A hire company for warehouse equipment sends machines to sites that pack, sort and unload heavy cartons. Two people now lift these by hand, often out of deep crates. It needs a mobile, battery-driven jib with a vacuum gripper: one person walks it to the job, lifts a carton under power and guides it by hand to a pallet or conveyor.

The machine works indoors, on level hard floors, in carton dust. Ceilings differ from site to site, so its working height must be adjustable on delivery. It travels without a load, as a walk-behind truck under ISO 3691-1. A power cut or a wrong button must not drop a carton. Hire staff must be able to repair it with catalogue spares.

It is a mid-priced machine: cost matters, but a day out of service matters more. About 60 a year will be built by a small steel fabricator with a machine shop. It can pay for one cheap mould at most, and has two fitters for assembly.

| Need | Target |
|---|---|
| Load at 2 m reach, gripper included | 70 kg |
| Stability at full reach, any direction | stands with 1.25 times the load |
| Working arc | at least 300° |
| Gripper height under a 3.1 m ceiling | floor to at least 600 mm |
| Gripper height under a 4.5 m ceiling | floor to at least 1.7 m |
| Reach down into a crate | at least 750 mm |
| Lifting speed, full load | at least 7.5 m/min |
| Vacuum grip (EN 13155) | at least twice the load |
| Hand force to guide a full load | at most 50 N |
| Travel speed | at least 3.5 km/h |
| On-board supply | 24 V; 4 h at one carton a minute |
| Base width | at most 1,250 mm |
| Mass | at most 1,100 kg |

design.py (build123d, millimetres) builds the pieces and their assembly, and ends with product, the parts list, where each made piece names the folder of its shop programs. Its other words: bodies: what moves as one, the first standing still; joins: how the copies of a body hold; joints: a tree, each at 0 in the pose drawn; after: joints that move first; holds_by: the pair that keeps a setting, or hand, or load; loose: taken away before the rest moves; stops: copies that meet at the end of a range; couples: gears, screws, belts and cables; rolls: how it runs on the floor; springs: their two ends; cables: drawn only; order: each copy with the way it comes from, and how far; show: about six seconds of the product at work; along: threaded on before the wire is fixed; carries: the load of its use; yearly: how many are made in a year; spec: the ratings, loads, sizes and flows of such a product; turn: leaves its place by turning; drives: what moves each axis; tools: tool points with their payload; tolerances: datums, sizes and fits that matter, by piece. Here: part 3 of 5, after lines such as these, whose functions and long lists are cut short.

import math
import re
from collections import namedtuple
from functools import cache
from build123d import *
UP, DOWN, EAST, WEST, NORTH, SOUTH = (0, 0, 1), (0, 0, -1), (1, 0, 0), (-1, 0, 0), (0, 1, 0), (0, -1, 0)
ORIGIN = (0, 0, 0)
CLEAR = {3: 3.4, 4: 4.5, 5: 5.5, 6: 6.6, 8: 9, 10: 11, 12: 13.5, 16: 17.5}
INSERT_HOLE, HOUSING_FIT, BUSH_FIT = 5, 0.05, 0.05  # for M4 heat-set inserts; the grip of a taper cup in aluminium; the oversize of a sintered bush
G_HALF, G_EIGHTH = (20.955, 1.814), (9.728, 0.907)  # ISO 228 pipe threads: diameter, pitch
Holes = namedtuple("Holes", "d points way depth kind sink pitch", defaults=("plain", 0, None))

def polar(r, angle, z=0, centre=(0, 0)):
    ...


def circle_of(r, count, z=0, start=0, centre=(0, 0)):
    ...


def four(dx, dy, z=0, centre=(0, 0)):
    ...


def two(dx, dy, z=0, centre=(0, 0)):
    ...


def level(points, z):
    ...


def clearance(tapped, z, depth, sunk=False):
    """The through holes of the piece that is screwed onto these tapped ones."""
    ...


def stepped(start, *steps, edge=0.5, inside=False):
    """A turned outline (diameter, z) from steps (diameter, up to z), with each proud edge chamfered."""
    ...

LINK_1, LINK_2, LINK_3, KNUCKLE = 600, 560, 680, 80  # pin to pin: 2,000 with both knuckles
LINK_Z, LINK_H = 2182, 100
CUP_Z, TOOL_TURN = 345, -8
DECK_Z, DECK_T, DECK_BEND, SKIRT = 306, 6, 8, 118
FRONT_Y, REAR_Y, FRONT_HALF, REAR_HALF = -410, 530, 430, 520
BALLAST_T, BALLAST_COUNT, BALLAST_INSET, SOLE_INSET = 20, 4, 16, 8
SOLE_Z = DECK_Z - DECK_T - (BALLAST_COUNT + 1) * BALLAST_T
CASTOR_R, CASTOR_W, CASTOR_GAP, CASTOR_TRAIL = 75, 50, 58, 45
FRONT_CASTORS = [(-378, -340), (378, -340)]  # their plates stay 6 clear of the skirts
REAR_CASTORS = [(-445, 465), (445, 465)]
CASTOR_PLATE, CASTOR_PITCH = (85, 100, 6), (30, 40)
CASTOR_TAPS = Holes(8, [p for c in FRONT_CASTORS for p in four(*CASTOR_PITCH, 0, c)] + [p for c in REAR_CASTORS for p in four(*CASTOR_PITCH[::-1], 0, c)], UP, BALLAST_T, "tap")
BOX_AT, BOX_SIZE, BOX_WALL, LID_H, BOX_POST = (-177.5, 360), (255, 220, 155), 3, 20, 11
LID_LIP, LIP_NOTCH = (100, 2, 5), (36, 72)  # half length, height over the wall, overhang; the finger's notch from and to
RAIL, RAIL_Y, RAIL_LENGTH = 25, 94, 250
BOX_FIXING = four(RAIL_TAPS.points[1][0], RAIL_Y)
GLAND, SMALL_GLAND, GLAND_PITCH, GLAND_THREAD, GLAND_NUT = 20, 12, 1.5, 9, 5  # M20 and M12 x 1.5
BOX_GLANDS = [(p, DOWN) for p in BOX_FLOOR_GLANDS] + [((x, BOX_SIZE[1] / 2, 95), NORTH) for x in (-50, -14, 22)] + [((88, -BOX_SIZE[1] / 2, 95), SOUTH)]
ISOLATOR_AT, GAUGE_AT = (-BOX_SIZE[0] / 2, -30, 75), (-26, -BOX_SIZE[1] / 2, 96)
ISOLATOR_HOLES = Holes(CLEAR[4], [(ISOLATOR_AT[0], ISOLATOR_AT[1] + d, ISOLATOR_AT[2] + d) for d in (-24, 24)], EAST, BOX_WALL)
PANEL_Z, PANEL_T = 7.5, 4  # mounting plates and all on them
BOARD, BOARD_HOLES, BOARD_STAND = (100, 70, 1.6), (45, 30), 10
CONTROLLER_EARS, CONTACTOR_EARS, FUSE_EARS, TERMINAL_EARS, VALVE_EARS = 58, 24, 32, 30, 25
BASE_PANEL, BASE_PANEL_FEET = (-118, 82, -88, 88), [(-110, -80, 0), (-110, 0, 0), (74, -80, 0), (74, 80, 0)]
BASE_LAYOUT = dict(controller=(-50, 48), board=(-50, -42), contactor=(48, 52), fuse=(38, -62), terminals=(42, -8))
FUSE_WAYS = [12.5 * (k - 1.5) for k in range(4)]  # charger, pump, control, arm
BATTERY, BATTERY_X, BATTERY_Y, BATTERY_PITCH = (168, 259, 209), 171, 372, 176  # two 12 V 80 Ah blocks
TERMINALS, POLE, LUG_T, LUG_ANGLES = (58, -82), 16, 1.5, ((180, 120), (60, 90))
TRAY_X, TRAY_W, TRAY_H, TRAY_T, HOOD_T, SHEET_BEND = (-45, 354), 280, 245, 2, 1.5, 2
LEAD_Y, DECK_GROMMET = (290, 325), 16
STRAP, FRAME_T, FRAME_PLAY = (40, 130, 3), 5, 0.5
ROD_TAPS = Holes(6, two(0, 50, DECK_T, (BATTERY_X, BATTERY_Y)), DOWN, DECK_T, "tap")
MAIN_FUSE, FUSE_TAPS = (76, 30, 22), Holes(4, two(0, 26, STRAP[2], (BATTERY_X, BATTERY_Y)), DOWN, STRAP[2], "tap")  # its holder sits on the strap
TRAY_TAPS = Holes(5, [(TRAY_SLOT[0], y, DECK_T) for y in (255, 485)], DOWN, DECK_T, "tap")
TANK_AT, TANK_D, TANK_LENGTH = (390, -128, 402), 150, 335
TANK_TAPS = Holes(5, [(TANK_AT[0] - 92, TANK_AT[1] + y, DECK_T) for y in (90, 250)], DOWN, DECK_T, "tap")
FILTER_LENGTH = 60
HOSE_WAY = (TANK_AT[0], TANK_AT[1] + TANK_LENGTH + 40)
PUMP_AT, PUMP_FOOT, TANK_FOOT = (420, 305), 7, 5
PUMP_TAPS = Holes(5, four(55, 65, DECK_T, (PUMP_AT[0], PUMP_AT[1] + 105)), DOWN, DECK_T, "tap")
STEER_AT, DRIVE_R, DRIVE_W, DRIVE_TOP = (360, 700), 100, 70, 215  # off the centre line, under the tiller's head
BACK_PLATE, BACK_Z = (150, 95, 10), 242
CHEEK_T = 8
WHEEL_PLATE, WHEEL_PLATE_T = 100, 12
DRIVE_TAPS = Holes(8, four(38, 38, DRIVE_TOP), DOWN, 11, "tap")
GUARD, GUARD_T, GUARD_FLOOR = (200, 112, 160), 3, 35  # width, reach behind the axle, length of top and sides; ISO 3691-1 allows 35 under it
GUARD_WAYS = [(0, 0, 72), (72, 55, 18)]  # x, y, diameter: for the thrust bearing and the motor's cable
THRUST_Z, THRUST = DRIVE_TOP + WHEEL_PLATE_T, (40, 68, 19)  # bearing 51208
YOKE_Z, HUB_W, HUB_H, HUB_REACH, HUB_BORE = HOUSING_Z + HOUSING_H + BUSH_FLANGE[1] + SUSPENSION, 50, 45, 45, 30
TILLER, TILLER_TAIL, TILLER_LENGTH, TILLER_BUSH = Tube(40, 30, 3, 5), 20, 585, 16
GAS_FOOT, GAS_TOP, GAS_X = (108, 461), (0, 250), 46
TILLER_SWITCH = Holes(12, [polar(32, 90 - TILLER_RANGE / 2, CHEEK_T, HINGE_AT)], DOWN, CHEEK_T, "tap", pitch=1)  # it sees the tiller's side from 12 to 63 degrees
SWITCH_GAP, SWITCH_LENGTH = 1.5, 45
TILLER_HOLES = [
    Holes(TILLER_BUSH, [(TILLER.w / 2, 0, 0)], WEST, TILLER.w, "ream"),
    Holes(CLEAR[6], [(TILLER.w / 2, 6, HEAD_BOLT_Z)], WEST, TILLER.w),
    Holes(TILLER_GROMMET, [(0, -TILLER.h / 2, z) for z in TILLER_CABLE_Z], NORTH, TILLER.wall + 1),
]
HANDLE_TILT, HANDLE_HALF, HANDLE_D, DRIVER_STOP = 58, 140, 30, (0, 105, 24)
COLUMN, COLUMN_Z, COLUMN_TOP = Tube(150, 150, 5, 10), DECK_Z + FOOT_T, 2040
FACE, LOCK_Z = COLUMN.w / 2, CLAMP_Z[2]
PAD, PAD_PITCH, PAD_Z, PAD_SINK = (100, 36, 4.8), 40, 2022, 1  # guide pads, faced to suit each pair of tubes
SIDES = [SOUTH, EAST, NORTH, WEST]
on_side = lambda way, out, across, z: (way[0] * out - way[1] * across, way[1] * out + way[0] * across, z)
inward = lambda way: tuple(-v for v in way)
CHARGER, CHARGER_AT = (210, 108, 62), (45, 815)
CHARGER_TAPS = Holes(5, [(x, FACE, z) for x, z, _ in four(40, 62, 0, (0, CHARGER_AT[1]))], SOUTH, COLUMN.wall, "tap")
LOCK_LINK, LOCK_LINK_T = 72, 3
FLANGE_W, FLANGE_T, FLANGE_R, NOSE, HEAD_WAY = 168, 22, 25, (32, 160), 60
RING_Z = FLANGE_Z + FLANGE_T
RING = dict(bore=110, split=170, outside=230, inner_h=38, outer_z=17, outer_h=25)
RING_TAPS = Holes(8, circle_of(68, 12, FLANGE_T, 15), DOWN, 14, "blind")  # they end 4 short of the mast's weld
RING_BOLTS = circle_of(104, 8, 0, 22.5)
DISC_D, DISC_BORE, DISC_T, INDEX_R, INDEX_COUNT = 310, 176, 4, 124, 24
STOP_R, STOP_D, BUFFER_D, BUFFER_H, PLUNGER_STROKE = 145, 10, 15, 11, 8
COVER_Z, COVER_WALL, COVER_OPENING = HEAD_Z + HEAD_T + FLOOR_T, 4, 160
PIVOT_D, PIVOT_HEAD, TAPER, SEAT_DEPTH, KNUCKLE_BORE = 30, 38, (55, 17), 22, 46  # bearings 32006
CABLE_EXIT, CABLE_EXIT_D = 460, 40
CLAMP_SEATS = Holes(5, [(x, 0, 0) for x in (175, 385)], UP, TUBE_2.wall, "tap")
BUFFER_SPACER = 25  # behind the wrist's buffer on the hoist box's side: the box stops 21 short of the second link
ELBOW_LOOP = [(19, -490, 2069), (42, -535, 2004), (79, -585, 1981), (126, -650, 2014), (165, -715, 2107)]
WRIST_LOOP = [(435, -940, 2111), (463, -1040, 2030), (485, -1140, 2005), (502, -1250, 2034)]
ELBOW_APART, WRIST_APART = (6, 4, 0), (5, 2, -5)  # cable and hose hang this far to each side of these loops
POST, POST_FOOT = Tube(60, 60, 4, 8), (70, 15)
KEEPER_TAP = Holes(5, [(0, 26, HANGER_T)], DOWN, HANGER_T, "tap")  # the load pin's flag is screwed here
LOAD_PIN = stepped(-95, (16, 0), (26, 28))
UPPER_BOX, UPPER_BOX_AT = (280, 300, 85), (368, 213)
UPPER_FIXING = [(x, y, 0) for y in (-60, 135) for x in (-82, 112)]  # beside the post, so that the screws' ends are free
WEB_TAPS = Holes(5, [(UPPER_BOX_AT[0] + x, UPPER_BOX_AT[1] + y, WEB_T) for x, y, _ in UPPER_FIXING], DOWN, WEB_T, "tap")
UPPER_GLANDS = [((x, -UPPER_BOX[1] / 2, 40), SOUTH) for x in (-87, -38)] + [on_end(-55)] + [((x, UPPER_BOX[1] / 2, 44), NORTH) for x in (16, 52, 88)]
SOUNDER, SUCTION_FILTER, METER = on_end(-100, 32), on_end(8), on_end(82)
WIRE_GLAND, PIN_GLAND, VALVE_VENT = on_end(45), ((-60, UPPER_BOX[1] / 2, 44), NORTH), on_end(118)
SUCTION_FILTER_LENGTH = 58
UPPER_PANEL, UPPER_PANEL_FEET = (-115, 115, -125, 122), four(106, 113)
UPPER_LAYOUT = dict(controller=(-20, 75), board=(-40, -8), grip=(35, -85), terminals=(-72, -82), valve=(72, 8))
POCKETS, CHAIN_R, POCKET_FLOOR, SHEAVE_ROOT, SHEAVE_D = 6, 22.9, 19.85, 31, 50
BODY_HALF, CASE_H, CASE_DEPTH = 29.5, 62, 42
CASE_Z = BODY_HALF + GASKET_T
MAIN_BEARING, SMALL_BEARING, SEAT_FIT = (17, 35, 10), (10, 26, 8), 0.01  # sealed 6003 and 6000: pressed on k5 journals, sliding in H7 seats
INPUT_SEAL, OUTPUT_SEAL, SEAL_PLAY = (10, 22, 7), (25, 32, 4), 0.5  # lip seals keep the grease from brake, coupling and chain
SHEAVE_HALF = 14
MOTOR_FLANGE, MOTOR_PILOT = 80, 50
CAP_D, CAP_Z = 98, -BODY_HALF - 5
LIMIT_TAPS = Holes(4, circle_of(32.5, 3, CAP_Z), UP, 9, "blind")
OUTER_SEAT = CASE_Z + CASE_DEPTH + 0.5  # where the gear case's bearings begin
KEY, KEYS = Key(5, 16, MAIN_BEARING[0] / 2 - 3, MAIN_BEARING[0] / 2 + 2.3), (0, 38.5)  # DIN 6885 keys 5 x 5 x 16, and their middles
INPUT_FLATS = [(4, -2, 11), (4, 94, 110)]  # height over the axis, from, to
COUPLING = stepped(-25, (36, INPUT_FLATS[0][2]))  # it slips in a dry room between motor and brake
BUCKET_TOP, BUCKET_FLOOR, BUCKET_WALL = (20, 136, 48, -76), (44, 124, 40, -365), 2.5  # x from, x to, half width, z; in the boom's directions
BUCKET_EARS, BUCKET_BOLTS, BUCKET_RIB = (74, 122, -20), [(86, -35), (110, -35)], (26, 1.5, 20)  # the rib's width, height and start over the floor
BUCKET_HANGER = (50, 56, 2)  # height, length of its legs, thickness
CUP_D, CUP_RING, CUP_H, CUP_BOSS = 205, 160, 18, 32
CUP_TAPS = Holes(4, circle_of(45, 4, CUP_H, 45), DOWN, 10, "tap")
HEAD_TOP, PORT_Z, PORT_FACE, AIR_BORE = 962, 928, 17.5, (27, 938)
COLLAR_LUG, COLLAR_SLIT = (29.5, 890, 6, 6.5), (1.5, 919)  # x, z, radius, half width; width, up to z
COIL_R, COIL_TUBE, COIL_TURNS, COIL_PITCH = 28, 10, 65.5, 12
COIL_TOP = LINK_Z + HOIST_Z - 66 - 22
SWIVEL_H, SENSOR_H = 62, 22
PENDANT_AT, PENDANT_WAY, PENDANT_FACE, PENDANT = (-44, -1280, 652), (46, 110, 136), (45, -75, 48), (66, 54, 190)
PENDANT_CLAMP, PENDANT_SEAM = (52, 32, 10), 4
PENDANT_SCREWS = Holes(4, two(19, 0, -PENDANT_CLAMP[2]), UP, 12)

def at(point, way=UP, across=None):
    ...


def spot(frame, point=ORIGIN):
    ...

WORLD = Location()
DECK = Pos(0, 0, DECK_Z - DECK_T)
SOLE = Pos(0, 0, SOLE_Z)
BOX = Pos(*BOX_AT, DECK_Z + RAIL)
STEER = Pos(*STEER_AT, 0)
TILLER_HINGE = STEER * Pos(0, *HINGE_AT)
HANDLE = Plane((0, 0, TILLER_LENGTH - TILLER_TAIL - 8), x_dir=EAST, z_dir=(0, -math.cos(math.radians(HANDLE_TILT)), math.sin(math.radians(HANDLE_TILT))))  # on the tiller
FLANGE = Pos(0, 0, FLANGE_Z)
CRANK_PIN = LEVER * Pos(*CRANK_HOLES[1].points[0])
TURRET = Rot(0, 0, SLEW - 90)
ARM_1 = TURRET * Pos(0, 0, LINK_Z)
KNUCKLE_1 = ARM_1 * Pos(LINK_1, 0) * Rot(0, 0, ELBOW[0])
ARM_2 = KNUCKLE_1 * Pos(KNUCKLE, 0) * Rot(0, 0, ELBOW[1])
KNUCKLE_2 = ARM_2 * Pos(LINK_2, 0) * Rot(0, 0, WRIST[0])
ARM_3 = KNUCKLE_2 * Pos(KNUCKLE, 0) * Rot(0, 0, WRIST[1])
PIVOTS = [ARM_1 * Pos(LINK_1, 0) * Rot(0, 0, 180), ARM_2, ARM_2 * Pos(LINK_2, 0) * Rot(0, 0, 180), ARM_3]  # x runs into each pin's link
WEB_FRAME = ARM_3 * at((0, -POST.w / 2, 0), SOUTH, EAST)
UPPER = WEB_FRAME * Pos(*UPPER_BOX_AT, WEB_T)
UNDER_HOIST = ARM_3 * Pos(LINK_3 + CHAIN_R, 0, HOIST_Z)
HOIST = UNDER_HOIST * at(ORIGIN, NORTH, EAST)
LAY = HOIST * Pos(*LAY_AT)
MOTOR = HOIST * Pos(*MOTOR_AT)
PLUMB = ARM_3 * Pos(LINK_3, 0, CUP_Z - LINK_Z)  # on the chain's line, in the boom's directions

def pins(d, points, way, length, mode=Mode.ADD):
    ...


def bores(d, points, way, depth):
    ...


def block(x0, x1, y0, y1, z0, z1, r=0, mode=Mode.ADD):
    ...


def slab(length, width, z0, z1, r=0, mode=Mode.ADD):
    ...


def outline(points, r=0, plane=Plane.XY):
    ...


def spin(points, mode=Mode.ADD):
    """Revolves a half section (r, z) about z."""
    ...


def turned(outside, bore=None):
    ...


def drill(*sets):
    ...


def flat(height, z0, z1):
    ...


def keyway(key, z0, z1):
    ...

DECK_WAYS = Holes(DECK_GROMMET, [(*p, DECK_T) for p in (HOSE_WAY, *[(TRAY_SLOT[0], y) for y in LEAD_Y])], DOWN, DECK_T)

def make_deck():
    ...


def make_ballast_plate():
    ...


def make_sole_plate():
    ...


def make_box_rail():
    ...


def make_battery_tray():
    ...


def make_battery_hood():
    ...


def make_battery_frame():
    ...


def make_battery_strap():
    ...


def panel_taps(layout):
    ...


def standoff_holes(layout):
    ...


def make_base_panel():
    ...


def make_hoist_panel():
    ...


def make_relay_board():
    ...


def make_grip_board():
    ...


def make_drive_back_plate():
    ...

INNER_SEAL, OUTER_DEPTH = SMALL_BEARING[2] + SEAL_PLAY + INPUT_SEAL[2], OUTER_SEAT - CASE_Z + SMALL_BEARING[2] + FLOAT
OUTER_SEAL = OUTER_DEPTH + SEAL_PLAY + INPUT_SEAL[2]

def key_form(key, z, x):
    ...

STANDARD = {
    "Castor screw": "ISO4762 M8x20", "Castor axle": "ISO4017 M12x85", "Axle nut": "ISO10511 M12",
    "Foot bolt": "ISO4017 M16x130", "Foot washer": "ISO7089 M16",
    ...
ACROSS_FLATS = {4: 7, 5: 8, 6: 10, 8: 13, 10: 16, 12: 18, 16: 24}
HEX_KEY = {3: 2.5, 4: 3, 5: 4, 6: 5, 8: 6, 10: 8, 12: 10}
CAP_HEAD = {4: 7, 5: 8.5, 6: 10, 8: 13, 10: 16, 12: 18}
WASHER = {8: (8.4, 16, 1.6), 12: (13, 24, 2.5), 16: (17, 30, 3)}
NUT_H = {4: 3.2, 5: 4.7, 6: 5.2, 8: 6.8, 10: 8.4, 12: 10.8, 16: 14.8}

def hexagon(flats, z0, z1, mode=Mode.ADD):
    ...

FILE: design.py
@cache
def make_standard(code):
    norm, sizes = code.split()
    d, length = ([float(v) for v in re.findall(r"[\d.]+", sizes)] + [0])[:2]
    shank = [(0, -length), (d / 2 - 0.1 * d, -length), (d / 2, 0.1 * d - length)]
    with BuildPart() as part:
        if norm == "ISO4762":
            spin([*shank, (d / 2, 0), (CAP_HEAD[d] / 2, 0), (CAP_HEAD[d] / 2, 0.9 * d), (CAP_HEAD[d] / 2 - 0.1 * d, d), (0, d)])
            hexagon(HEX_KEY[d], 0.45 * d, d, Mode.SUBTRACT)
        elif norm == "ISO7380":
            head = min(1.9 * d, 10.5) / 2
            spin([*shank, (d / 2, 0), (head, 0), (head, 0.1 * d), (0.8 * head, 0.36 * d), (0.45 * head, 0.55 * d), (0, 0.55 * d)])
            hexagon(0.6 * d, 0.2 * d, d, Mode.SUBTRACT)
        elif norm == "ISO10642":
            spin([*shank, (d / 2, -0.62 * d), (1.12 * d, 0), (0, 0)])
            hexagon(0.6 * d, -0.44 * d, 0, Mode.SUBTRACT)
        elif norm in ("ISO4017", "ROD", "ISO4026"):
            spin([*shank, (d / 2, 0), (0, 0)])
            if norm == "ISO4017":
                hexagon(ACROSS_FLATS[d], 0, 0.625 * d)
            if norm == "ISO4026":
                hexagon(d / 2, -0.4 * d, 0, Mode.SUBTRACT)
        elif norm in ("ISO4032", "ISO4035", "DIN1587"):
            hexagon(ACROSS_FLATS[d], 0, {"ISO4032": NUT_H.get(d), "ISO4035": d / 2, "DIN1587": 0.8 * d}[norm])
            if norm == "DIN1587":
                spin([(0, 4.8), (4.75, 4.8), (4.75, 7.5), (3.8, 10.2), (1.8, 11.7), (0, 12)])
            bores(d, [ORIGIN], UP, 1.2 * d)
        elif norm == "ISO10511":
            hexagon(ACROSS_FLATS[d], 0, NUT_H[d])
            turned([(0.94 * ACROSS_FLATS[d], NUT_H[d]), (0.8 * ACROSS_FLATS[d], NUT_H[d] + max(0.3 * d, 1.8 * (d == 4)))])
            bores(d, [ORIGIN], UP, 2 * d)
        elif norm == "ISO7089":
            bore, outside, t = WASHER[d]
            turned([(outside, 0), (outside, t)], [(bore, 0), (bore, t)])
        elif norm == "INSERT":
            turned([(INSERT_HOLE, -length), (INSERT_HOLE, 0)], [(d, -length), (d, 0)])
        elif norm == "ISO2338":
            turned(stepped(0, (d, length), edge=0.1 * d))
        elif norm == "STANDOFF":
            turned([(4.2, 0), (4.2, length)], [(d, 0), (d, length)])
        elif norm == "DIN6799":
            turned([(18.5, 0), (18.5, 1.1)], [(d, 0), (d, 1.1)])
            block(0, 10, -3.8, 3.8, 0, 1.1, mode=Mode.SUBTRACT)
        elif norm == "ORING":
            Torus((d + length) / 2, length / 2)
    return part.part


def standard(name):
    return make_standard(STANDARD[name])


def screws(name, frame, holes, above=0):
    """A screw in each of these holes, its head bearing that far above the mouth."""
    return [frame * at(Vector(p) - Vector(holes.way) * above, inward(holes.way)) * standard(name) for p in holes.points]


def nuts(name, frame, holes, grip):
    """A nut on the far side of each of these holes, that far from the mouth."""
    return [frame * at(Vector(p) + Vector(holes.way) * grip, holes.way) * standard(name) for p in holes.points]


@cache
def make_ring(bore, outside, height):
    """A washer, a plain bush, a lip seal or a bearing's ring."""
    with BuildPart() as ring:
        turned([(outside, 0), (outside, height)], [(bore, 0), (bore, height)])
    return ring.part


@cache
def make_stepped(start, *steps, bore=0):
    """A bought round part from its steps (diameter, up to z)."""
    with BuildPart() as part:
        turned(stepped(start, *steps, edge=0.3), bore and [(bore, start), (bore, steps[-1][1])])
    return part.part


# ---------------------------------------------------------------- bought units of the base
def castor_legs(top, trail):
    """The two legs of a castor's fork; z from the floor."""
    for x in (-CASTOR_GAP / 2 - 4, CASTOR_GAP / 2):
        extrude(outline([(-28, top), (28, top), (trail + 18, CASTOR_R + 8), (trail + 10, CASTOR_R - 16), (trail - 12, CASTOR_R - 16), (trail - 22, CASTOR_R + 8)], 3, Plane.YZ.offset(x)), 4)
    bores(12.2, [(-CASTOR_GAP, trail, CASTOR_R)], EAST, 2 * CASTOR_GAP)


def make_rigid_fork():
    with BuildPart() as fork_:
        slab(*CASTOR_PLATE[:2], SOLE_Z - CASTOR_PLATE[2], SOLE_Z, 8)
        castor_legs(SOLE_Z - CASTOR_PLATE[2] + 2, 0)
        bores(CLEAR[8], four(*CASTOR_PITCH, SOLE_Z), DOWN, CASTOR_PLATE[2])
    return fork_.part


def make_swivel_plate():
    with BuildPart() as plate:
        slab(CASTOR_PLATE[1], CASTOR_PLATE[0], SOLE_Z - CASTOR_PLATE[2], SOLE_Z, 8)
        pins(72, [(0, 0, SOLE_Z - 16)], UP, 10)
        pins(20, [(0, 0, SOLE_Z - 26)], UP, 10)
        bores(CLEAR[8], four(*CASTOR_PITCH[::-1], SOLE_Z), DOWN, CASTOR_PLATE[2])
    return plate.part


def make_swivel_fork():
    with BuildPart() as fork_:
        slab(CASTOR_GAP + 8, 60, SOLE_Z - 26, SOLE_Z - 16.05, 3)
        castor_legs(SOLE_Z - 22, CASTOR_TRAIL)
        bores(20.1, [(0, 0, SOLE_Z)], DOWN, 30)
    return fork_.part


def make_castor_hub():
    with BuildPart() as hub:
        half = [(6.05, CASTOR_GAP / 2 - 0.2), (20, CASTOR_GAP / 2 - 0.2), (24, 9), (54, 9), (57, CASTOR_W / 2), (63, CASTOR_W / 2)]
        spin(half + [(r, -z) for r, z in half[::-1]])
    return hub.part


def make_tyre(r, width, bore):
    with BuildPart() as tyre:
        pins(2 * r, [(0, 0, -width / 2)], UP, width)
        fillet(tyre.edges().filter_by(GeomType.CIRCLE), 4)
        bores(bore, [(0, 0, -width / 2)], UP, width)
    return tyre.part


def lid_posts(size, z):
    return four(size[0] / 2 - BOX_POST, size[1] / 2 - BOX_POST, z)


def lid_taps(size):
    return Holes(4, lid_posts(size, size[2] - LID_H), DOWN, 14, "tap")


def gland_holes(glands, d=GLAND):
    return [Holes(d + 0.3, [p], inward(way), BOX_WALL + 0.5) for p, way in glands]


def feet_taps(feet):
    return Holes(4, level(feet, PANEL_Z), DOWN, 5, "tap")


def make_enclosure(size, fixing, feet, glands, *openings):
    length, width, height = size
    with BuildPart() as box:
        slab(length, width, 0, height - LID_H, 14)
        slab(length - 2 * BOX_WALL, width - 2 * BOX_WALL, BOX_WALL, height, 14 - BOX_WALL, Mode.SUBTRACT)
        pins(17, lid_posts(size, 0), UP, height - LID_H)
        pins(11, feet, UP, PANEL_Z)
        drill(lid_taps(size), feet_taps(feet), Holes(CLEAR[5], fixing, UP, BOX_WALL), *gland_holes(glands), *openings)
    return box.part


def make_lid(size, lip=False):
    length, width, height = size
    seam = height - LID_H
    with BuildPart() as lid:
        slab(length, width, seam, height, 14)
        fillet(lid.edges().group_by(Axis.Z)[-1], 3)
        chamfer(lid.edges().group_by(Axis.Z)[0], 0.8)
        if lip:
            half, proud, overhang = LID_LIP
            extrude(outline([(-width / 2, height - 5), (-width / 2 - proud, height - 7), (-width / 2 - proud, seam - overhang), (-width / 2 - 0.3, seam - overhang), (-width / 2 - 0.3, seam + 2), (1 - width / 2, seam + 2)], plane=Plane.YZ), half, both=True)
            block(*LIP_NOTCH, -width, -width / 2, seam - overhang, seam, mode=Mode.SUBTRACT)
        slab(length - 2 * BOX_WALL, width - 2 * BOX_WALL, 0, height - BOX_WALL, 14 - BOX_WALL, Mode.SUBTRACT)
        pins(17, lid_posts(size, seam), UP, LID_H - 1)
        bores(CLEAR[4], lid_posts(size, height), DOWN, LID_H)
        bores(8.5, lid_posts(size, height), DOWN, LID_H - 9)
    return lid.part


def make_gland(d, bore):
    with BuildPart() as gland:
        turned([(d, -GLAND_THREAD), (d, 0), (d - 1, 0), (d - 1, 8), (d + 4, 8), (d + 4, d - 1), (d - 3, d + 4)])
        hexagon(d + 4, 0, 4)
        bores(bore, [(0, 0, -GLAND_THREAD)], UP, 3 * d)
    return gland.part


@cache
def make_gland_nut(d):
    with BuildPart() as nut:
        hexagon(d + 5, -BOX_WALL - GLAND_NUT, -BOX_WALL)
        bores(d, [ORIGIN], DOWN, GLAND_THREAD)
    return nut.part


def make_vent():
    with BuildPart() as vent:
        turned([(SMALL_GLAND, -GLAND_THREAD), (SMALL_GLAND, 0), (14, 0), (14, 9), (10, 12)])
        hexagon(17, 0, 4)
    return vent.part


def module_base(ears, width, t=3):
    slab(2 * ears + 12, width, 0, t, 3)
    bores(CLEAR[4], two(ears, 0), UP, t)


CONTROLLER_STUDS = [(x, -22, 36) for x in (-36, -12, 12, 36)]  # B+, B-, M1, M2


def make_controller():
    with BuildPart() as controller:
        module_base(CONTROLLER_EARS, 70)
        slab(102, 70, 3, 36, 6)
        pins(10, CONTROLLER_STUDS, UP, 12)
        block(-22, 22, 12, 26, 36, 48)  # keyed signal plug
    return controller.part


def make_contactor():
    with BuildPart() as contactor:
        module_base(CONTACTOR_EARS, 36)
        pins(34, [ORIGIN], UP, 40)
        slab(36, 34, 40, 62, 3)
        pins(10, two(10, 0, 62), UP, 14)
    return contactor.part


def make_branch_fuses():
    with BuildPart() as fuses:
        module_base(FUSE_EARS, 24)
        slab(52, 40, 3, 26, 3)
        for x in FUSE_WAYS:
            block(x - 2.5, x + 2.5, -9.5, 9.5, 26, 38, 1)
    return fuses.part


def make_main_fuse():
    """The covered holder, with a screw ear on each side."""
    ears = [(x - BATTERY_X, y - BATTERY_Y, 0) for x, y, _ in FUSE_TAPS.points]
    with BuildPart() as fuse:
        slab(16, 2 * ears[1][1] + 14, 0, 3, 3)
        slab(*MAIN_FUSE[:2], 0, MAIN_FUSE[2], 4)
        bores(CLEAR[FUSE_TAPS.d], ears, UP, 3)
    return fuse.part


def make_cable_lug():
    """Its barrel points along +x."""
    with BuildPart() as lug:
        block(-7, 14, -6, 6, 0, LUG_T, 3)
        pins(8, [(11, 0, 3)], EAST, 14)
        bores(CLEAR[6], [ORIGIN], UP, LUG_T)
    return lug.part


def make_terminals():
    with BuildPart() as terminals:
        module_base(TERMINAL_EARS, 30)
        extrude(outline([(-24, 0), (24, 0), (24, 30), (14, 44), (-14, 44), (-24, 30)], plane=Plane.YZ), 20, both=True)
        for x in (-10, 0, 10):  # four poles
            block(x - 0.4, x + 0.4, -24, 24, 32, 44, mode=Mode.SUBTRACT)
    return terminals.part


def make_valve():
    with BuildPart() as valve:
        module_base(VALVE_EARS, 36)
        slab(36, 36, 3, 50, 3)
        block(-15, 15, 18, 52, 8, 40, 3)  # coil
    return valve.part


def make_isolator():
    with BuildPart() as isolator:
        slab(64, 64, 0, 12, 6)
        pins(40, [ORIGIN], DOWN, 38)
        bores(CLEAR[4], two(24, 24), UP, 12)
    return isolator.part


POLE_TAPS = Holes(6, [(i * TERMINALS[0], TERMINALS[1], BATTERY[2] + POLE) for i in (-1, 1)], DOWN, 11, "tap")


def make_battery():
    with BuildPart() as battery:
        slab(*BATTERY[:2], 0, BATTERY[2], 6)
        pins(POLE, POLE_TAPS.points, DOWN, POLE)
        drill(POLE_TAPS)
    return battery.part


TANK_PORT = Holes(G_HALF[0], [(0, 0, TANK_LENGTH)], DOWN, 14, "tap", pitch=G_HALF[1])


def make_reservoir():
    """z runs along the tank from its plug, and +y is down."""
    r, drop = TANK_D / 2, TANK_AT[2] - DECK_Z
    with BuildPart() as tank:
        for wall, mode in ((0, Mode.ADD), (3, Mode.SUBTRACT)):
            with BuildSketch(Plane.XZ) as section:
                with BuildLine():
                    dome = lambda z, i: Spline((r - wall, z + 42 * i), (0.7 * (r - wall), z + (15 + wall) * i), (0, z + (6 + wall) * i), tangents=[(0, -i), (-1, 0)])
                    front, rear = dome(0, 1), dome(TANK_LENGTH, -1)
                    Line(front @ 0, rear @ 0)
                    Line(front @ 1, rear @ 1)
                make_face()
            revolve(section.sketch, Axis.Z, mode=mode)
            if not wall:
                for z in (80, 256):
                    block(-55, 55, 45, drop, z, z + 4)
        block(-106, 55, drop - TANK_FOOT, drop, 70, 270)
        pins(36, [(0, 0, 4)], UP, 12)
        pins(36, [(0, 0, TANK_LENGTH)], DOWN, 14)
        hexagon(24, -6, 4)
        drill(TANK_PORT)
        bores(CLEAR[TANK_TAPS.d], [(x - TANK_AT[0], drop, y - TANK_AT[1]) for x, y, _ in TANK_TAPS.points], SOUTH, TANK_FOOT)
    return tank.part


def make_filter():
    with BuildPart() as unit:
        turned(stepped(-12, (G_HALF[0], 0), (28, 10), (44, FILTER_LENGTH)))
        pins(16, [(0, 0, HOSE_WAY[1] - TANK_AT[1] - TANK_LENGTH)], NORTH, 32)  # outlet to the arm
        pins(22, [(0, 0, 25)], SOUTH, 30)  # vacuum switch
    return unit.part


def make_pump():
    """y runs from the pump's head to its motor; z from the deck."""
    with BuildPart() as pump:
        block(-63, 63, 30, 180, 0, PUMP_FOOT, 6)
        block(-25, 25, 60, 170, PUMP_FOOT, 40)
        pins(88, [(0, 55, 72)], NORTH, 140)
        extrude(outline([(-46, 24), (46, 24), (46, 120), (-46, 120)], 14, Plane.XZ), -55)
        bores(CLEAR[PUMP_TAPS.d], [(x - PUMP_AT[0], y - PUMP_AT[1], 0) for x, y, _ in PUMP_TAPS.points], UP, PUMP_FOOT)
    return pump.part


def make_charger():
    """z stands off the column's back, +y is down, and x is the product's."""
    with BuildPart() as charger:
        block(CHARGER_AT[0] - CHARGER[0] / 2, CHARGER_AT[0] + CHARGER[0] / 2, -CHARGER[1] / 2, CHARGER[1] / 2, 3, CHARGER[2], 6)
        slab(100, 140, 0, 3, 4)
        bores(CLEAR[5], [(x, z - CHARGER_AT[1], 0) for x, _, z in CHARGER_TAPS.points], UP, 3)
    return charger.part


def make_drive_case():
    with BuildPart() as case:
        slab(WHEEL_PLATE, WHEEL_PLATE, DRIVE_TOP - 11, DRIVE_TOP, 6)
        extrude(outline([(-44, DRIVE_TOP - 5), (44, DRIVE_TOP - 5), (60, DRIVE_R), (-60, DRIVE_R)], plane=Plane.YZ.offset(DRIVE_W / 2 + 0.3)), 14)
        pins(130, [(DRIVE_W / 2 + 0.3, 0, DRIVE_R)], EAST, 48)  # motor and brake
        pins(100, [(DRIVE_W / 2 + 0.3, 0, DRIVE_R)], WEST, 60)  # planetary gear
        drill(DRIVE_TAPS)
    return case.part


def make_drive_hub():
    with BuildPart() as hub:
        turned(stepped(-DRIVE_W / 2, (170, DRIVE_W / 2)))
        bores(100.1, [(0, 0, DRIVE_W / 2)], DOWN, 60)
    return hub.part


def make_tiller_head():
    """On the tiller's frame: a socket, the body leaning back, and a hand loop on each side."""
    top = TILLER_LENGTH - TILLER_TAIL
    with BuildPart() as head:
        slab(TILLER.w + 8, TILLER.h + 8, top - 45, top + 14, 8)
        extrude(outline([(-30, 10), (30, 10), (48, 110), (48, 185), (-48, 185), (-48, 110)], 12, HANDLE), DRIVER_STOP[2], both=True)
        for i in (-1, 1):
            with BuildLine(HANDLE) as loop:
                FilletPolyline((i * 15, 32), (i * HANDLE_HALF, 32), (i * HANDLE_HALF, 162), (i * 30, 162), radius=52)
            sweep(Face(Wire.make_circle(HANDLE_D / 2, Plane(loop.wire() @ 0, z_dir=loop.wire() % 0))), loop.wire())
        bores(24, [HANDLE.from_local_coords(DRIVER_STOP)], -HANDLE.z_dir, 10)
        slab(TILLER.w + 0.3, TILLER.h + 0.3, top - 46, top, TILLER.r, Mode.SUBTRACT)
        bores(CLEAR[6], [(TILLER.w, *TILLER_HOLES[1].points[0][1:])], WEST, 2 * TILLER.w)
    return head.part


def make_belly_button():
    with BuildPart() as button:
        slab(70, 40, 0, 20, 10)
    return button.part


SWITCH_NOSE = TILLER.w / 2 + SWITCH_GAP - HUB_W / 2 - CHEEK_T


def make_tiller_switch():
    """z runs out from the cheek, on which its lock nut bears."""
    with BuildPart() as switch:
        turned(stepped(SWITCH_NOSE, (TILLER_SWITCH.d, SWITCH_NOSE + SWITCH_LENGTH)))
        hexagon(17, 0, 4)
    return switch.part


def make_gas_spring(length):
    with BuildPart() as spring:
        pins(8, [ORIGIN], UP, length / 2)
        pins(19, [(0, 0, 100)], UP, length - 118)
        pins(8, [(0, 0, length - 20)], UP, 20)
        pins(18, [(-5, 0, z) for z in (0, length)], EAST, 10)
        bores(8.1, [(-6, 0, z) for z in (0, length)], EAST, 12)
    return spring.part


# ---------------------------------------------------------------- bought units of column and arm
def make_plunger_body():
    with BuildPart() as body:
        hexagon(19, -8, 0)
        pins(16, [ORIGIN], UP, FLANGE_T + 9)
        bores(8.1, [(0, 0, -8)], UP, FLANGE_T + 17)
    return body.part


def make_plunger_pin():
    with BuildPart() as pin:
        turned(stepped(-22, (12, -8.05 - PLUNGER_STROKE), (8, FLANGE_T + 9)))
        with Locations(at((0, 0, -30), NORTH)):
            Torus(10, 1.5)
    return pin.part


def make_rope_grip():
    with BuildPart() as grip:
        slab(9, 6, -8, 8, 2)
        bores(2.1, [(0, 0, -8)], UP, 16)
    return grip.part


def make_inner_race():
    with BuildPart() as race:
        turned(stepped(0, (RING["split"] - 6, RING["outer_z"]), (RING["split"] + 0.8, RING["inner_h"])), stepped(0, (RING["bore"], RING["inner_h"]), inside=True))
        drill(clearance(RING_TAPS, RING["inner_h"], RING["inner_h"]), Holes(14, level(RING_TAPS.points, RING["inner_h"]), DOWN, 9))
    return race.part


def make_outer_race():
    with BuildPart() as race:
        turned(stepped(0, (RING["outside"], RING["outer_h"]), edge=1), [(RING["split"] + 1, 0), (RING["split"] + 1, RING["outer_h"])])
        bores(CLEAR[8], RING_BOLTS, UP, RING["outer_h"])
    return race.part


def make_taper_cone():
    with BuildPart() as cone:
        spin([(15, 0), (21.5, 0), (21.5, 2.5), (25.25, 4), (21.95, 16.5), (18, TAPER[1]), (15, TAPER[1])])
    return cone.part


def make_taper_cup():
    with BuildPart() as cup:
        spin([(25.3, 4), (TAPER[0] / 2, 4), (TAPER[0] / 2, TAPER[1]), (22, TAPER[1]), (22, 16.5)])
    return cup.part


def make_fold_buffer():
    with BuildPart() as buffer:
        with BuildSketch(Plane.XZ):
            with BuildLine():
                nose = Spline((17, 3), (11, 24), (0, 41), tangents=[(-0.1, 1), (-1, 0.5)])
                Polyline(nose @ 1, (0, -9), (4, -9), (4, 0), (17, 0), nose @ 0)
            make_face()
        revolve(axis=Axis.Z)
    return buffer.part


def make_buffer_spacer():
    with BuildPart() as spacer:
        hexagon(13, 0, BUFFER_SPACER)
        pins(8, [ORIGIN], DOWN, 10)
        drill(SPACER_TAP)
    return spacer.part


SPACER_TAP = Holes(8, [(0, 0, BUFFER_SPACER)], DOWN, 13, "tap")
LINES = [(-11, 12), (11, 10)]  # across the link and diameter: the supply cable, the vacuum hose


def make_cable_clamp():
    with BuildPart() as clamp:
        slab(18, 42, -20, 0, 3)
        for y, d in LINES:
            bores(d + 0.6, [(-9, y, -12)], EAST, 18)
        bores(CLEAR[5], [ORIGIN], DOWN, 20)
    return clamp.part


def make_cable_tie():
    """Drawn tight round both lines, which run along z."""
    waist = LINES[1][1]
    across = 2 * Vector(ELBOW_APART).length + waist
    with BuildPart() as tie:
        with BuildSketch(Plane.XY.offset(-2)):
            SlotOverall(across + 3, waist + 3)
            with Locations((0, waist / 2 + 2.5)):
                Rectangle(6, 4)
            SlotOverall(across, waist, mode=Mode.SUBTRACT)
        extrude(amount=4)
    return tie.part


def make_load_pin():
    """The head holds the amplifier; its flag keeps the pin square to the load."""
    with BuildPart() as pin:
        turned(LOAD_PIN)
        block(-7, 7, 0, KEEPER_TAP.points[0][1] + 7, 0, 3, 2)
        drill(clearance(KEEPER_TAP, 3, 3))
    return pin.part


def make_beam_plug():
    with BuildPart() as plug:
        slab(POST.w, POST.h, 0, 4, POST.r)
        slab(POST.w - 2 * POST.wall, POST.h - 2 * POST.wall, -14, 0, POST.r - POST.wall)
        slab(POST.w - 14, POST.h - 14, -14, 0, 2, Mode.SUBTRACT)
    return plug.part


# ---------------------------------------------------------------- bought units of the hoist and the tool
def make_motor_stator():
    with BuildPart() as stator:
        slab(MOTOR_FLANGE, MOTOR_FLANGE, -BODY_HALF - 8, -BODY_HALF, 9)
        turned(stepped(-172, (68, -BODY_HALF), (MOTOR_PILOT - 0.02, 2.5 - BODY_HALF)))
        with BuildSketch(Plane.XY.offset(-165)) as fins:
            with PolarLocations(35.5, 20, 9):
                Rectangle(7, 2.5)
        extrude(fins.sketch, 120)
        block(-16, 16, -48, -30, -160, -115, 3)  # terminal box
        bores(44.6, [(0, 0, -150)], UP, 100.1)
        bores(10.1, [(0, 0, -162)], UP, 150)
        bores(CLEAR[5], circle_of(45, 4, -BODY_HALF, 45), DOWN, 8)
    return stator.part


def make_motor_rotor():
    with BuildPart() as rotor:
        turned(stepped(-160, (10, -149.95), (44, -49.95), (10, -4)))
        flat(INPUT_FLATS[0][0], COUPLING[0][1] - 0.5, -4)
    return rotor.part


def keyed_bore(d, height, z0, z1):
    with BuildSketch(Plane.XY.offset(z0)) as bore:
        Circle(d / 2)
        with Locations((height, 0)):
            Rectangle(d, d, align=(Align.MIN, Align.CENTER), mode=Mode.SUBTRACT)
    extrude(bore.sketch, z1 - z0, mode=Mode.SUBTRACT)


def make_coupling():
    with BuildPart() as coupling:
        turned(COUPLING)
        for z0, z1 in ((COUPLING[0][1], -4), INPUT_FLATS[0][1:]):
            keyed_bore(10.04, INPUT_FLATS[0][0] + 0.05, z0, z1)
    return coupling.part


def make_chain_wheel():
    half = [(SHEAVE_ROOT, 3.2), (SHEAVE_D, 3.2), (SHEAVE_D, 11), (30, 12), (23, SHEAVE_HALF)]
    with BuildPart() as wheel:
        turned([(d, -z) for d, z in half[::-1]] + half, [(MAIN_BEARING[0] + 0.04, z) for z in (-SHEAVE_HALF, SHEAVE_HALF)])
        with BuildSketch(*[Plane(polar(POCKET_FLOOR, a), polar(1, a + 90), polar(1, a)) for a in range(0, 360, 360 // POCKETS)]):
            SlotOverall(20.6, 14.4)  # a flat link is 20 x 13.7
        extrude(amount=10, mode=Mode.SUBTRACT)
        keyway(KEY, -SHEAVE_HALF, SHEAVE_HALF)
    return wheel.part


def make_key(sizes):
    form = key_form(sizes, 0, sizes.floor)
    with BuildPart() as key:
        extrude(form, sizes.w)
    return key.part


def make_brake_magnet():
    """Friction flange, three sleeves, armature plate and the magnet body with its springs and coil."""
    with BuildPart() as brake:
        turned(stepped(0, (76, 2), (54, 9), (76, 12), (70, 12.6), (76, 30)))
        pins(8, circle_of(33, 3), UP, 12)
        bores(56, [(0, 0, 2)], UP, 7)
        bores(20, [ORIGIN], UP, 30)
        bores(CLEAR[4], circle_of(33, 3), UP, 30)
    return brake.part


def make_brake_disc():
    z = CASE_Z + CASE_H
    with BuildPart() as disc:
        turned(stepped(z + 2.05, (54, z + 8.95), (18, z + 16)))
        keyed_bore(10.04, INPUT_FLATS[1][0] + 0.05, z, z + 16)
    return disc.part


def make_limit_switch():
    with BuildPart() as switch:
        turned(stepped(CAP_Z - 52, (52, CAP_Z - 3), (74, CAP_Z)))
        bores(6.1, [(0, 0, CAP_Z)], DOWN, 15)
        bores(CLEAR[4], LIMIT_TAPS.points, DOWN, 3)
    return switch.part


def make_chain_stop():
    with BuildPart() as stop:
        turned(stepped(0, (30, 22), edge=2))
        bores(6.2, [(0, 0, 4)], UP, 18)
    return stop.part


def make_hose_elbow():
    """Screwed into the stem head along -x; the spiral plugs in along -y."""
    with BuildPart() as elbow:
        pins(G_EIGHTH[0], [(PORT_FACE, 0, PORT_Z)], WEST, 5)
        pins(13, [(PORT_FACE, 0, PORT_Z)], EAST, 5)
        block(COIL_R - 6, COIL_R + 6, -7, 0, PORT_Z - 6, PORT_Z + 6)
        bores(6, [(PORT_FACE - 5, -1.5, PORT_Z)], EAST, 16)
    return elbow.part


def make_hose_coupler():
    """Hangs under the hoist on a stud; z from the hose's middle."""
    with BuildPart() as coupler:
        block(-8, 8, -22, 0, -7, 7)
        pins(12, [(0, -11, 7)], UP, 15)
        pins(6, [(0, -11, 22)], UP, 8)
    return coupler.part


def make_spiral_hose():
    """Half turns that close up toward the tool under their own weight; z from its lower end."""
    halves, length = round(2 * COIL_TURNS), COIL_TOP - CUP_Z - PORT_Z
    rise = lambda k: COIL_PITCH * k / 2 + (length - COIL_PITCH * COIL_TURNS) * (k / halves) ** 2.6
    ends = [Vector(COIL_R * (-1) ** k, 0, rise(k)) for k in range(halves + 1)]
    rim = Edge.make_circle(COIL_TUBE / 2, Plane(ends[0], EAST, NORTH))
    faces = [Face(Wire([rim]))]
    for k, (a, b) in enumerate(zip(ends, ends[1:])):
        axis = Axis((a + b) / 2, (a - b).cross(Vector(0, (-1) ** k, 0)))
        faces.append(Face.revolve(rim, 180, axis))
        rim = rim.rotate(axis, 180)
    return Solid(Shell([*faces, Face(Wire([rim]))]))


def make_swivel_body():
    with BuildPart() as body:
        turned(stepped(-12, (10, 0), (19, 34)))
        bores(14.1, [(0, 0, 6)], UP, 10.1)
        bores(8.1, [(0, 0, 6)], UP, 30)
    return body.part


def make_swivel_eye():
    with BuildPart() as eye:
        turned(stepped(6.05, (14, 16.05), (8, 35), (19, SWIVEL_H)))
        block(-10, 10, -3.5, 3.5, SWIVEL_H - 18, SWIVEL_H, mode=Mode.SUBTRACT)
        pins(4.5, [(0, -8, SWIVEL_H - 7)], NORTH, 16)
    return eye.part


def make_cup():
    with BuildPart() as cup:
        spin([(CUP_D / 2 - 3, 0), (CUP_D / 2, 0), (CUP_D / 2, 1.5), (CUP_RING / 2, 10), (CUP_RING / 2, CUP_H - 2), (CUP_RING / 2 - 2, CUP_H), (18, CUP_H), (18, CUP_BOSS), (G_HALF[0] / 2, CUP_BOSS), (G_HALF[0] / 2, CUP_H - 3), (8, CUP_H - 3), (8, 6), (76, 6)])
        for r, start in ((32, 0), (58, 30)):  # support cleats
            for angle in range(start, 360, 60):
                with BuildSketch(Plane.XY.offset(3)) as cleat:
                    SlotArc(Edge.make_circle(r, start_angle=angle, end_angle=angle + 40), 6)
                extrude(cleat.sketch, 3, dir=UP)
        drill(CUP_TAPS)
    return cup.part


def make_pendant():
    """z runs from the cable's end; the buttons face +y."""
    width, depth, length = PENDANT
    with BuildPart() as pendant:
        slab(width, depth, 0, length, 14)
        chamfer(pendant.edges().group_by(Axis.Z)[0], 9)
        fillet(pendant.edges().group_by(Axis.Z)[-1], 8)
        for i in (-1, 1):  # the seam of its two halves
            block(*sorted((i * (width / 2 - 0.8), i * width)), PENDANT_SEAM - 0.5, PENDANT_SEAM + 0.5, 0, length, mode=Mode.SUBTRACT)
        pins(14, [(i * (width / 2 - 1), -12, z) for i in (-1, 1) for z in (38, 118)], NORTH, 24)
        slab(*PENDANT_CLAMP[:2], -PENDANT_CLAMP[2], 0, 12)
        bores(24, [(0, depth / 2, z) for z in (72, 112, 152)], SOUTH, 10)
        bores(11, [(12, depth / 2, 92)], SOUTH, 6)  # the cover screw's well
        bores(22, [ORIGIN], UP, 8)
        bores(26, [ORIGIN], DOWN, PENDANT_CLAMP[2])
        drill(PENDANT_SCREWS)
    return pendant.part


def make_boot():
    with BuildPart() as boot:
        turned([(15, -48), (26, -4), (26, 0), (22, 0), (22, 8)], [(10.6, -48), (10.6, 8)])
    return boot.part


# ---------------------------------------------------------------- places of the fittings
PANELS = [(BOX * Pos(0, 0, PANEL_Z), BASE_LAYOUT), (UPPER * Pos(0, 0, PANEL_Z), UPPER_LAYOUT)]
CASTORS = [Pos(*c, 0) for c in FRONT_CASTORS + REAR_CASTORS]
AXLES = [frame * at((0, CASTOR_TRAIL * (k > 1), CASTOR_R), EAST) for k, frame in enumerate(CASTORS)]
DRIVE_AXLE = STEER * at((0, 0, DRIVE_R), EAST)
TOP_PADS = [at(on_side(way, FACE - COLUMN.wall - PAD[2], 0, PAD_Z), way, on_side(way, 0, 1, 0)) for way in SIDES]
TANK = at(TANK_AT, NORTH, EAST)
BATTERY_FLOOR = DECK_Z + TRAY_T
BATTERIES = [Pos(BATTERY_X + i * BATTERY_PITCH / 2, BATTERY_Y, BATTERY_FLOOR) for i in (-1, 1)]
LUGS = [frame * Pos(*pole) * Rot(0, 0, angle) for frame, angles in zip(BATTERIES, LUG_ANGLES) for pole, angle in zip(POLE_TAPS.points, angles)]
STRAP_FRAME = Pos(0, 0, BATTERY_FLOOR + BATTERY[2])

GLANDS = [BOX * at(*place) for place in BOX_GLANDS] + [UPPER * at(*place) for place in UPPER_GLANDS]
BULKHEADS = [UPPER * at(*place) for place in (SUCTION_FILTER, SOUNDER)]
SMALL_GLANDS = [UPPER * at(*place) for place in (WIRE_GLAND, PIN_GLAND, VALVE_VENT)]
BOX_SCREWS = [(BOX, Holes(5, BOX_FIXING, DOWN, 0)), (WEB_FRAME, WEB_TAPS)]
GAS_ENDS = [spot(STEER, (GAS_X, *GAS_FOOT)), spot(TILLER_HINGE, (GAS_X, *GAS_TOP))]
GAS_RUN = Vector(GAS_ENDS[1]) - Vector(GAS_ENDS[0])
HANDLE_WAY = polar(1, 90 - HANDLE_TILT)
SWITCH = STEER * at((-HUB_W / 2 - CHEEK_T, *TILLER_SWITCH.points[0][:2]), WEST)
GUARD_GROMMET = STEER * Pos(*GUARD_WAYS[1][:2], THRUST_Z + GUARD_T)
PLUNGER = FLANGE * Pos(0, -INDEX_R)
UNDER_DISC = Holes(8, level(RING_BOLTS, RING_Z + RING["outer_z"] - DISC_T), UP, 0)
LOCK_WIRE = [Vector(spot(CRANK_PIN, (0, 6, LOCK_LINK_T + 1.6))), Vector(spot(PLUNGER, (0, 0, -41.5)))]
GRIPS = [at(LOCK_WIRE[0] + (LOCK_WIRE[1] - LOCK_WIRE[0]) * part, LOCK_WIRE[1] - LOCK_WIRE[0]) for part in (0.53, 0.8)]
COVER = TURRET * Pos(0, 0, COVER_Z)
KNUCKLES = [KNUCKLE_1, KNUCKLE_2]
BEARING_SEATS = [pivot * side for pivot in PIVOTS for side in (WORLD, Pos(0, 0, LINK_H) * Rot(180, 0, 0))]  # z runs in from each fork plate
SMALL_SEATS = [frame * Pos(0, 0, z) for frame in (LAY, MOTOR) for z in (BODY_HALF - SMALL_BEARING[2], OUTER_SEAT)]
MAIN_SEATS = [HOIST * Pos(0, 0, z) for z in (-SHEAVE_HALF - MAIN_BEARING[2], SHEAVE_HALF)]
INPUT_SEALS = [MOTOR * Pos(0, 0, z) for z in (BODY_HALF - INNER_SEAL, CASE_Z + OUTER_SEAL - INPUT_SEAL[2])]
COUPLER = ARM_3 * Pos(LINK_3 - COIL_R, 0, COIL_TOP - LINK_Z)
COIL = PLUMB * Pos(0, 0, PORT_Z)
BUCKET_HOLES = [Holes(5, [(x, i * (BUCKET_TOP[2] + BUCKET_HANGER[2]), z) for x, z in BUCKET_BOLTS], (0, -i, 0), 6) for i in (-1, 1)]
CHAIN_END = UNDER_HOIST * Pos(84, 0, BUCKET_FLOOR[3] + 2 * BUCKET_WALL)
TIED_LOOPS = [([spot(ARM_1, (CABLE_EXIT, 0, -30)), *ELBOW_LOOP], ELBOW_APART), ([spot(ARM_2, CLAMP_SEATS.points[1]), *WRIST_LOOP, spot(UPPER, (-66, -275, 25))], WRIST_APART)]
COLLAR_BOLTS = Holes(4, two(COLLAR_LUG[0], 0, COLLAR_LUG[1]), NORTH, 6)


def on_panel(k, name):
    frame, layout = PANELS[k]
    return frame * Pos(*layout[name], PANEL_T)


def across_link(frame, x):
    """A plate's place square to a link, its z along the link."""
    return frame * at((x, 0, LINK_H / 2), EAST, NORTH)


def upright(frame, x):
    """A plate's place along a vehicle's side: its x along y, its y up."""
    return frame * at((x, 0, 0), EAST, NORTH)


def on_loop(loop, k, apart):
    """A place at a point of a hanging loop: z along it, x toward the hose."""
    way = sum(((Vector(b) - Vector(a)).normalized() for a, b in zip(loop[k - 1:], loop[k:k + 2])), Vector()).normalized()
    return at(loop[k], way, Vector(apart) - way * way.dot(Vector(apart)))


def seated(frame, holes, shape):
    return [frame * at(p, inward(holes.way)) * shape for p in holes.points]


def copied(frames, shape):
    return [frame * shape for frame in frames]


if __name__ == "__main__":
    controller, fold_buffer = make_controller(), make_fold_buffer()
    stop_button = make_stepped(-10, (24, 0), (28, 16), (20, 19), (33, 32))
    assembly = Compound(children=[
        # base
        DECK * make_deck(),  # Deck-1
        SOLE * make_sole_plate(),  # Sole plate-1
        *copied([SOLE * Pos(0, 0, BALLAST_T * (k + 1)) for k in range(BALLAST_COUNT)], make_ballast_plate()),  # Ballast plate
        *copied(CASTORS[:2], make_rigid_fork()),  # Rigid fork
        *copied(CASTORS[2:], make_swivel_plate()),  # Swivel plate
        *copied(CASTORS[2:], make_swivel_fork()),  # Swivel fork
        *screws("Castor screw", SOLE, CASTOR_TAPS, CASTOR_PLATE[2]),  # Castor screw
        *copied(AXLES, make_castor_hub()),  # Castor hub
        *copied(AXLES, make_tyre(CASTOR_R, CASTOR_W, 126)),  # Castor tyre
        *copied([axle * Pos(0, 0, CASTOR_GAP / 2 + 4) for axle in AXLES], standard("Castor axle")),  # Castor axle
        *copied([axle * at((0, 0, -CASTOR_GAP / 2 - 4), DOWN) for axle in AXLES], standard("Axle nut")),  # Axle nut
        # control box, batteries and vacuum
        *copied([Pos(BOX_AT[0], BOX_AT[1] + y, DECK_Z) for y in (-RAIL_Y, RAIL_Y)], make_box_rail()),  # Box rail
        BOX * make_enclosure(BOX_SIZE, BOX_FIXING, BASE_PANEL_FEET, BOX_GLANDS, ISOLATOR_HOLES, Holes(40.5, [ISOLATOR_AT], EAST, BOX_WALL), Holes(30, [GAUGE_AT], NORTH, BOX_WALL)),  # Control box-1
        BOX * make_lid(BOX_SIZE, lip=True),  # Control box lid-1
        UPPER * make_enclosure(UPPER_BOX, UPPER_FIXING, UPPER_PANEL_FEET, [*UPPER_GLANDS, SUCTION_FILTER, SOUNDER], *gland_holes([WIRE_GLAND, PIN_GLAND, VALVE_VENT], SMALL_GLAND), Holes(30, [METER[0]], WEST, BOX_WALL)),  # Hoist box-1
        UPPER * make_lid(UPPER_BOX),  # Hoist box lid-1
        *[s for frame, holes in BOX_SCREWS for s in seated(frame * Pos(0, 0, BOX_WALL), holes, make_ring(5.7, 10, 1))],  # Sealing washer
        *[s for frame, holes in BOX_SCREWS for s in screws("Box screw", frame, holes, BOX_WALL + 1)],  # Box screw
        *screws("Lid screw", BOX, lid_taps(BOX_SIZE), 9),  # Lid screw
        *screws("Lid screw", UPPER, lid_taps(UPPER_BOX), 9),  # Lid screw
        *copied(GLANDS, make_gland(GLAND, 12.6)),  # Gland
        *copied(GLANDS + BULKHEADS, make_gland_nut(GLAND)),  # Gland nut
        BULKHEADS[0] * make_stepped(-GLAND_THREAD, (GLAND, 0), (36, SUCTION_FILTER_LENGTH - 10), (16, SUCTION_FILTER_LENGTH)),  # Suction filter-1
        BULKHEADS[1] * make_stepped(-28, (18, -GLAND_THREAD), (GLAND, 0), (30, 3), (24, 7)),  # Sounder-1
        UPPER * at(*METER) * make_stepped(-32, (30, 0), (36, 4)),  # Vacuum meter-1
        *copied(SMALL_GLANDS[:2], make_gland(SMALL_GLAND, 4.4)),  # Small gland
        SMALL_GLANDS[2] * make_vent(),  # Valve vent-1
        *copied(SMALL_GLANDS, make_gland_nut(SMALL_GLAND)),  # Small gland nut
        PANELS[0][0] * make_base_panel(),  # Base panel-1
        PANELS[1][0] * make_hoist_panel(),  # Hoist panel-1
        *screws("Panel screw", BOX, feet_taps(BASE_PANEL_FEET), PANEL_T),  # Panel screw
        *screws("Panel screw", UPPER, feet_taps(UPPER_PANEL_FEET), PANEL_T),  # Panel screw
        *[s for frame, layout in PANELS for s in screws("Standoff", frame, standoff_holes(layout), -PANEL_T)],  # Standoff
        *copied([on_panel(k, "board") * Pos(0, 0, BOARD_STAND - PANEL_T) for k in (0, 1)], make_relay_board()),  # Relay board
        on_panel(1, "grip") * Pos(0, 0, BOARD_STAND - PANEL_T) * make_grip_board(),  # Grip board-1
        *[s for frame, layout in PANELS for s in screws("Board screw", frame, standoff_holes(layout), BOARD_STAND - PANEL_T + BOARD[2])],  # Board screw
        on_panel(0, "controller") * controller,  # Traction controller-1
        on_panel(1, "controller") * controller,  # Hoist controller-1
        on_panel(0, "contactor") * make_contactor(),  # Main contactor-1
        on_panel(0, "fuse") * make_branch_fuses(),  # Branch fuses-1
        on_panel(1, "valve") * make_valve(),  # Release valve-1
        *copied([on_panel(k, "terminals") for k in (0, 1)], make_terminals()),  # Terminal block
        *[s for frame, layout in PANELS for taps in panel_taps(layout).values() for s in screws("Module screw", frame, taps, 3)],  # Module screw
        BOX * at(ISOLATOR_AT, WEST, NORTH) * Rot(0, 0, 90) * make_isolator(),  # Isolator-1
        BOX * at(ISOLATOR_AT, WEST) * make_stepped(12, (38, 36)),  # Isolator knob-1
        *screws("Isolator screw", BOX, ISOLATOR_HOLES, 12),  # Isolator screw
        *nuts("Isolator nut", BOX, ISOLATOR_HOLES, BOX_WALL),  # Isolator nut
        BOX * at(GAUGE_AT, SOUTH) * make_stepped(-32, (30, 0), (36, 4)),  # Battery gauge-1
        *seated(DECK, DECK_WAYS, make_stepped(-DECK_T - 1, (DECK_GROMMET, 0), (DECK_GROMMET + 4, 2), bore=11)),  # Deck grommet
        Pos(0, 0, DECK_Z) * make_battery_tray(),  # Battery tray-1
        Pos(0, 0, BATTERY_FLOOR) * make_battery_frame(),  # Battery frame-1
        *screws("Tray screw", DECK, TRAY_TAPS, TRAY_T + FRAME_T),  # Tray screw
        *copied(BATTERIES, make_battery()),  # Battery
        *copied(LUGS, make_cable_lug()),  # Cable lug
        *[s for frame in BATTERIES for s in screws("Pole screw", frame, POLE_TAPS, LUG_T)],  # Pole screw
        *screws("Battery rod", DECK, ROD_TAPS, TRAY_H + 8),  # Battery rod
        STRAP_FRAME * make_battery_strap(),  # Battery strap-1
        STRAP_FRAME * Pos(BATTERY_X, BATTERY_Y, STRAP[2]) * make_main_fuse(),  # Main fuse-1
        *screws("Fuse screw", STRAP_FRAME, FUSE_TAPS, 3),  # Fuse screw
        *screws("Strap nut", DECK, ROD_TAPS, TRAY_T + BATTERY[2] + STRAP[2]),  # Strap nut
        *screws("Hood rest", DECK, ROD_TAPS, TRAY_H - NUT_H[6]),  # Hood rest
        Pos(0, 0, DECK_Z + TRAY_H) * make_battery_hood(),  # Battery hood-1
        *screws("Hood nut", DECK, ROD_TAPS, TRAY_H + HOOD_T),  # Hood nut
        TANK * make_reservoir(),  # Reservoir-1
        *screws("Tank screw", DECK, TANK_TAPS, TANK_FOOT),  # Tank screw
        TANK * Pos(0, 0, TANK_LENGTH) * make_filter(),  # Vacuum filter-1
        Pos(*PUMP_AT, DECK_Z) * make_pump(),  # Vacuum pump-1
        *screws("Pump screw", DECK, PUMP_TAPS, PUMP_FOOT),  # Pump screw
        at((0, FACE, CHARGER_AT[1]), NORTH, EAST) * make_charger(),  # Charger-1
        *screws("Charger screw", WORLD, CHARGER_TAPS, 3),  # Charger screw
        # drive wheel and tiller
        at((STEER_AT[0], REAR_Y, BACK_Z), NORTH, EAST) * make_drive_back_plate(),  # Drive back plate-1
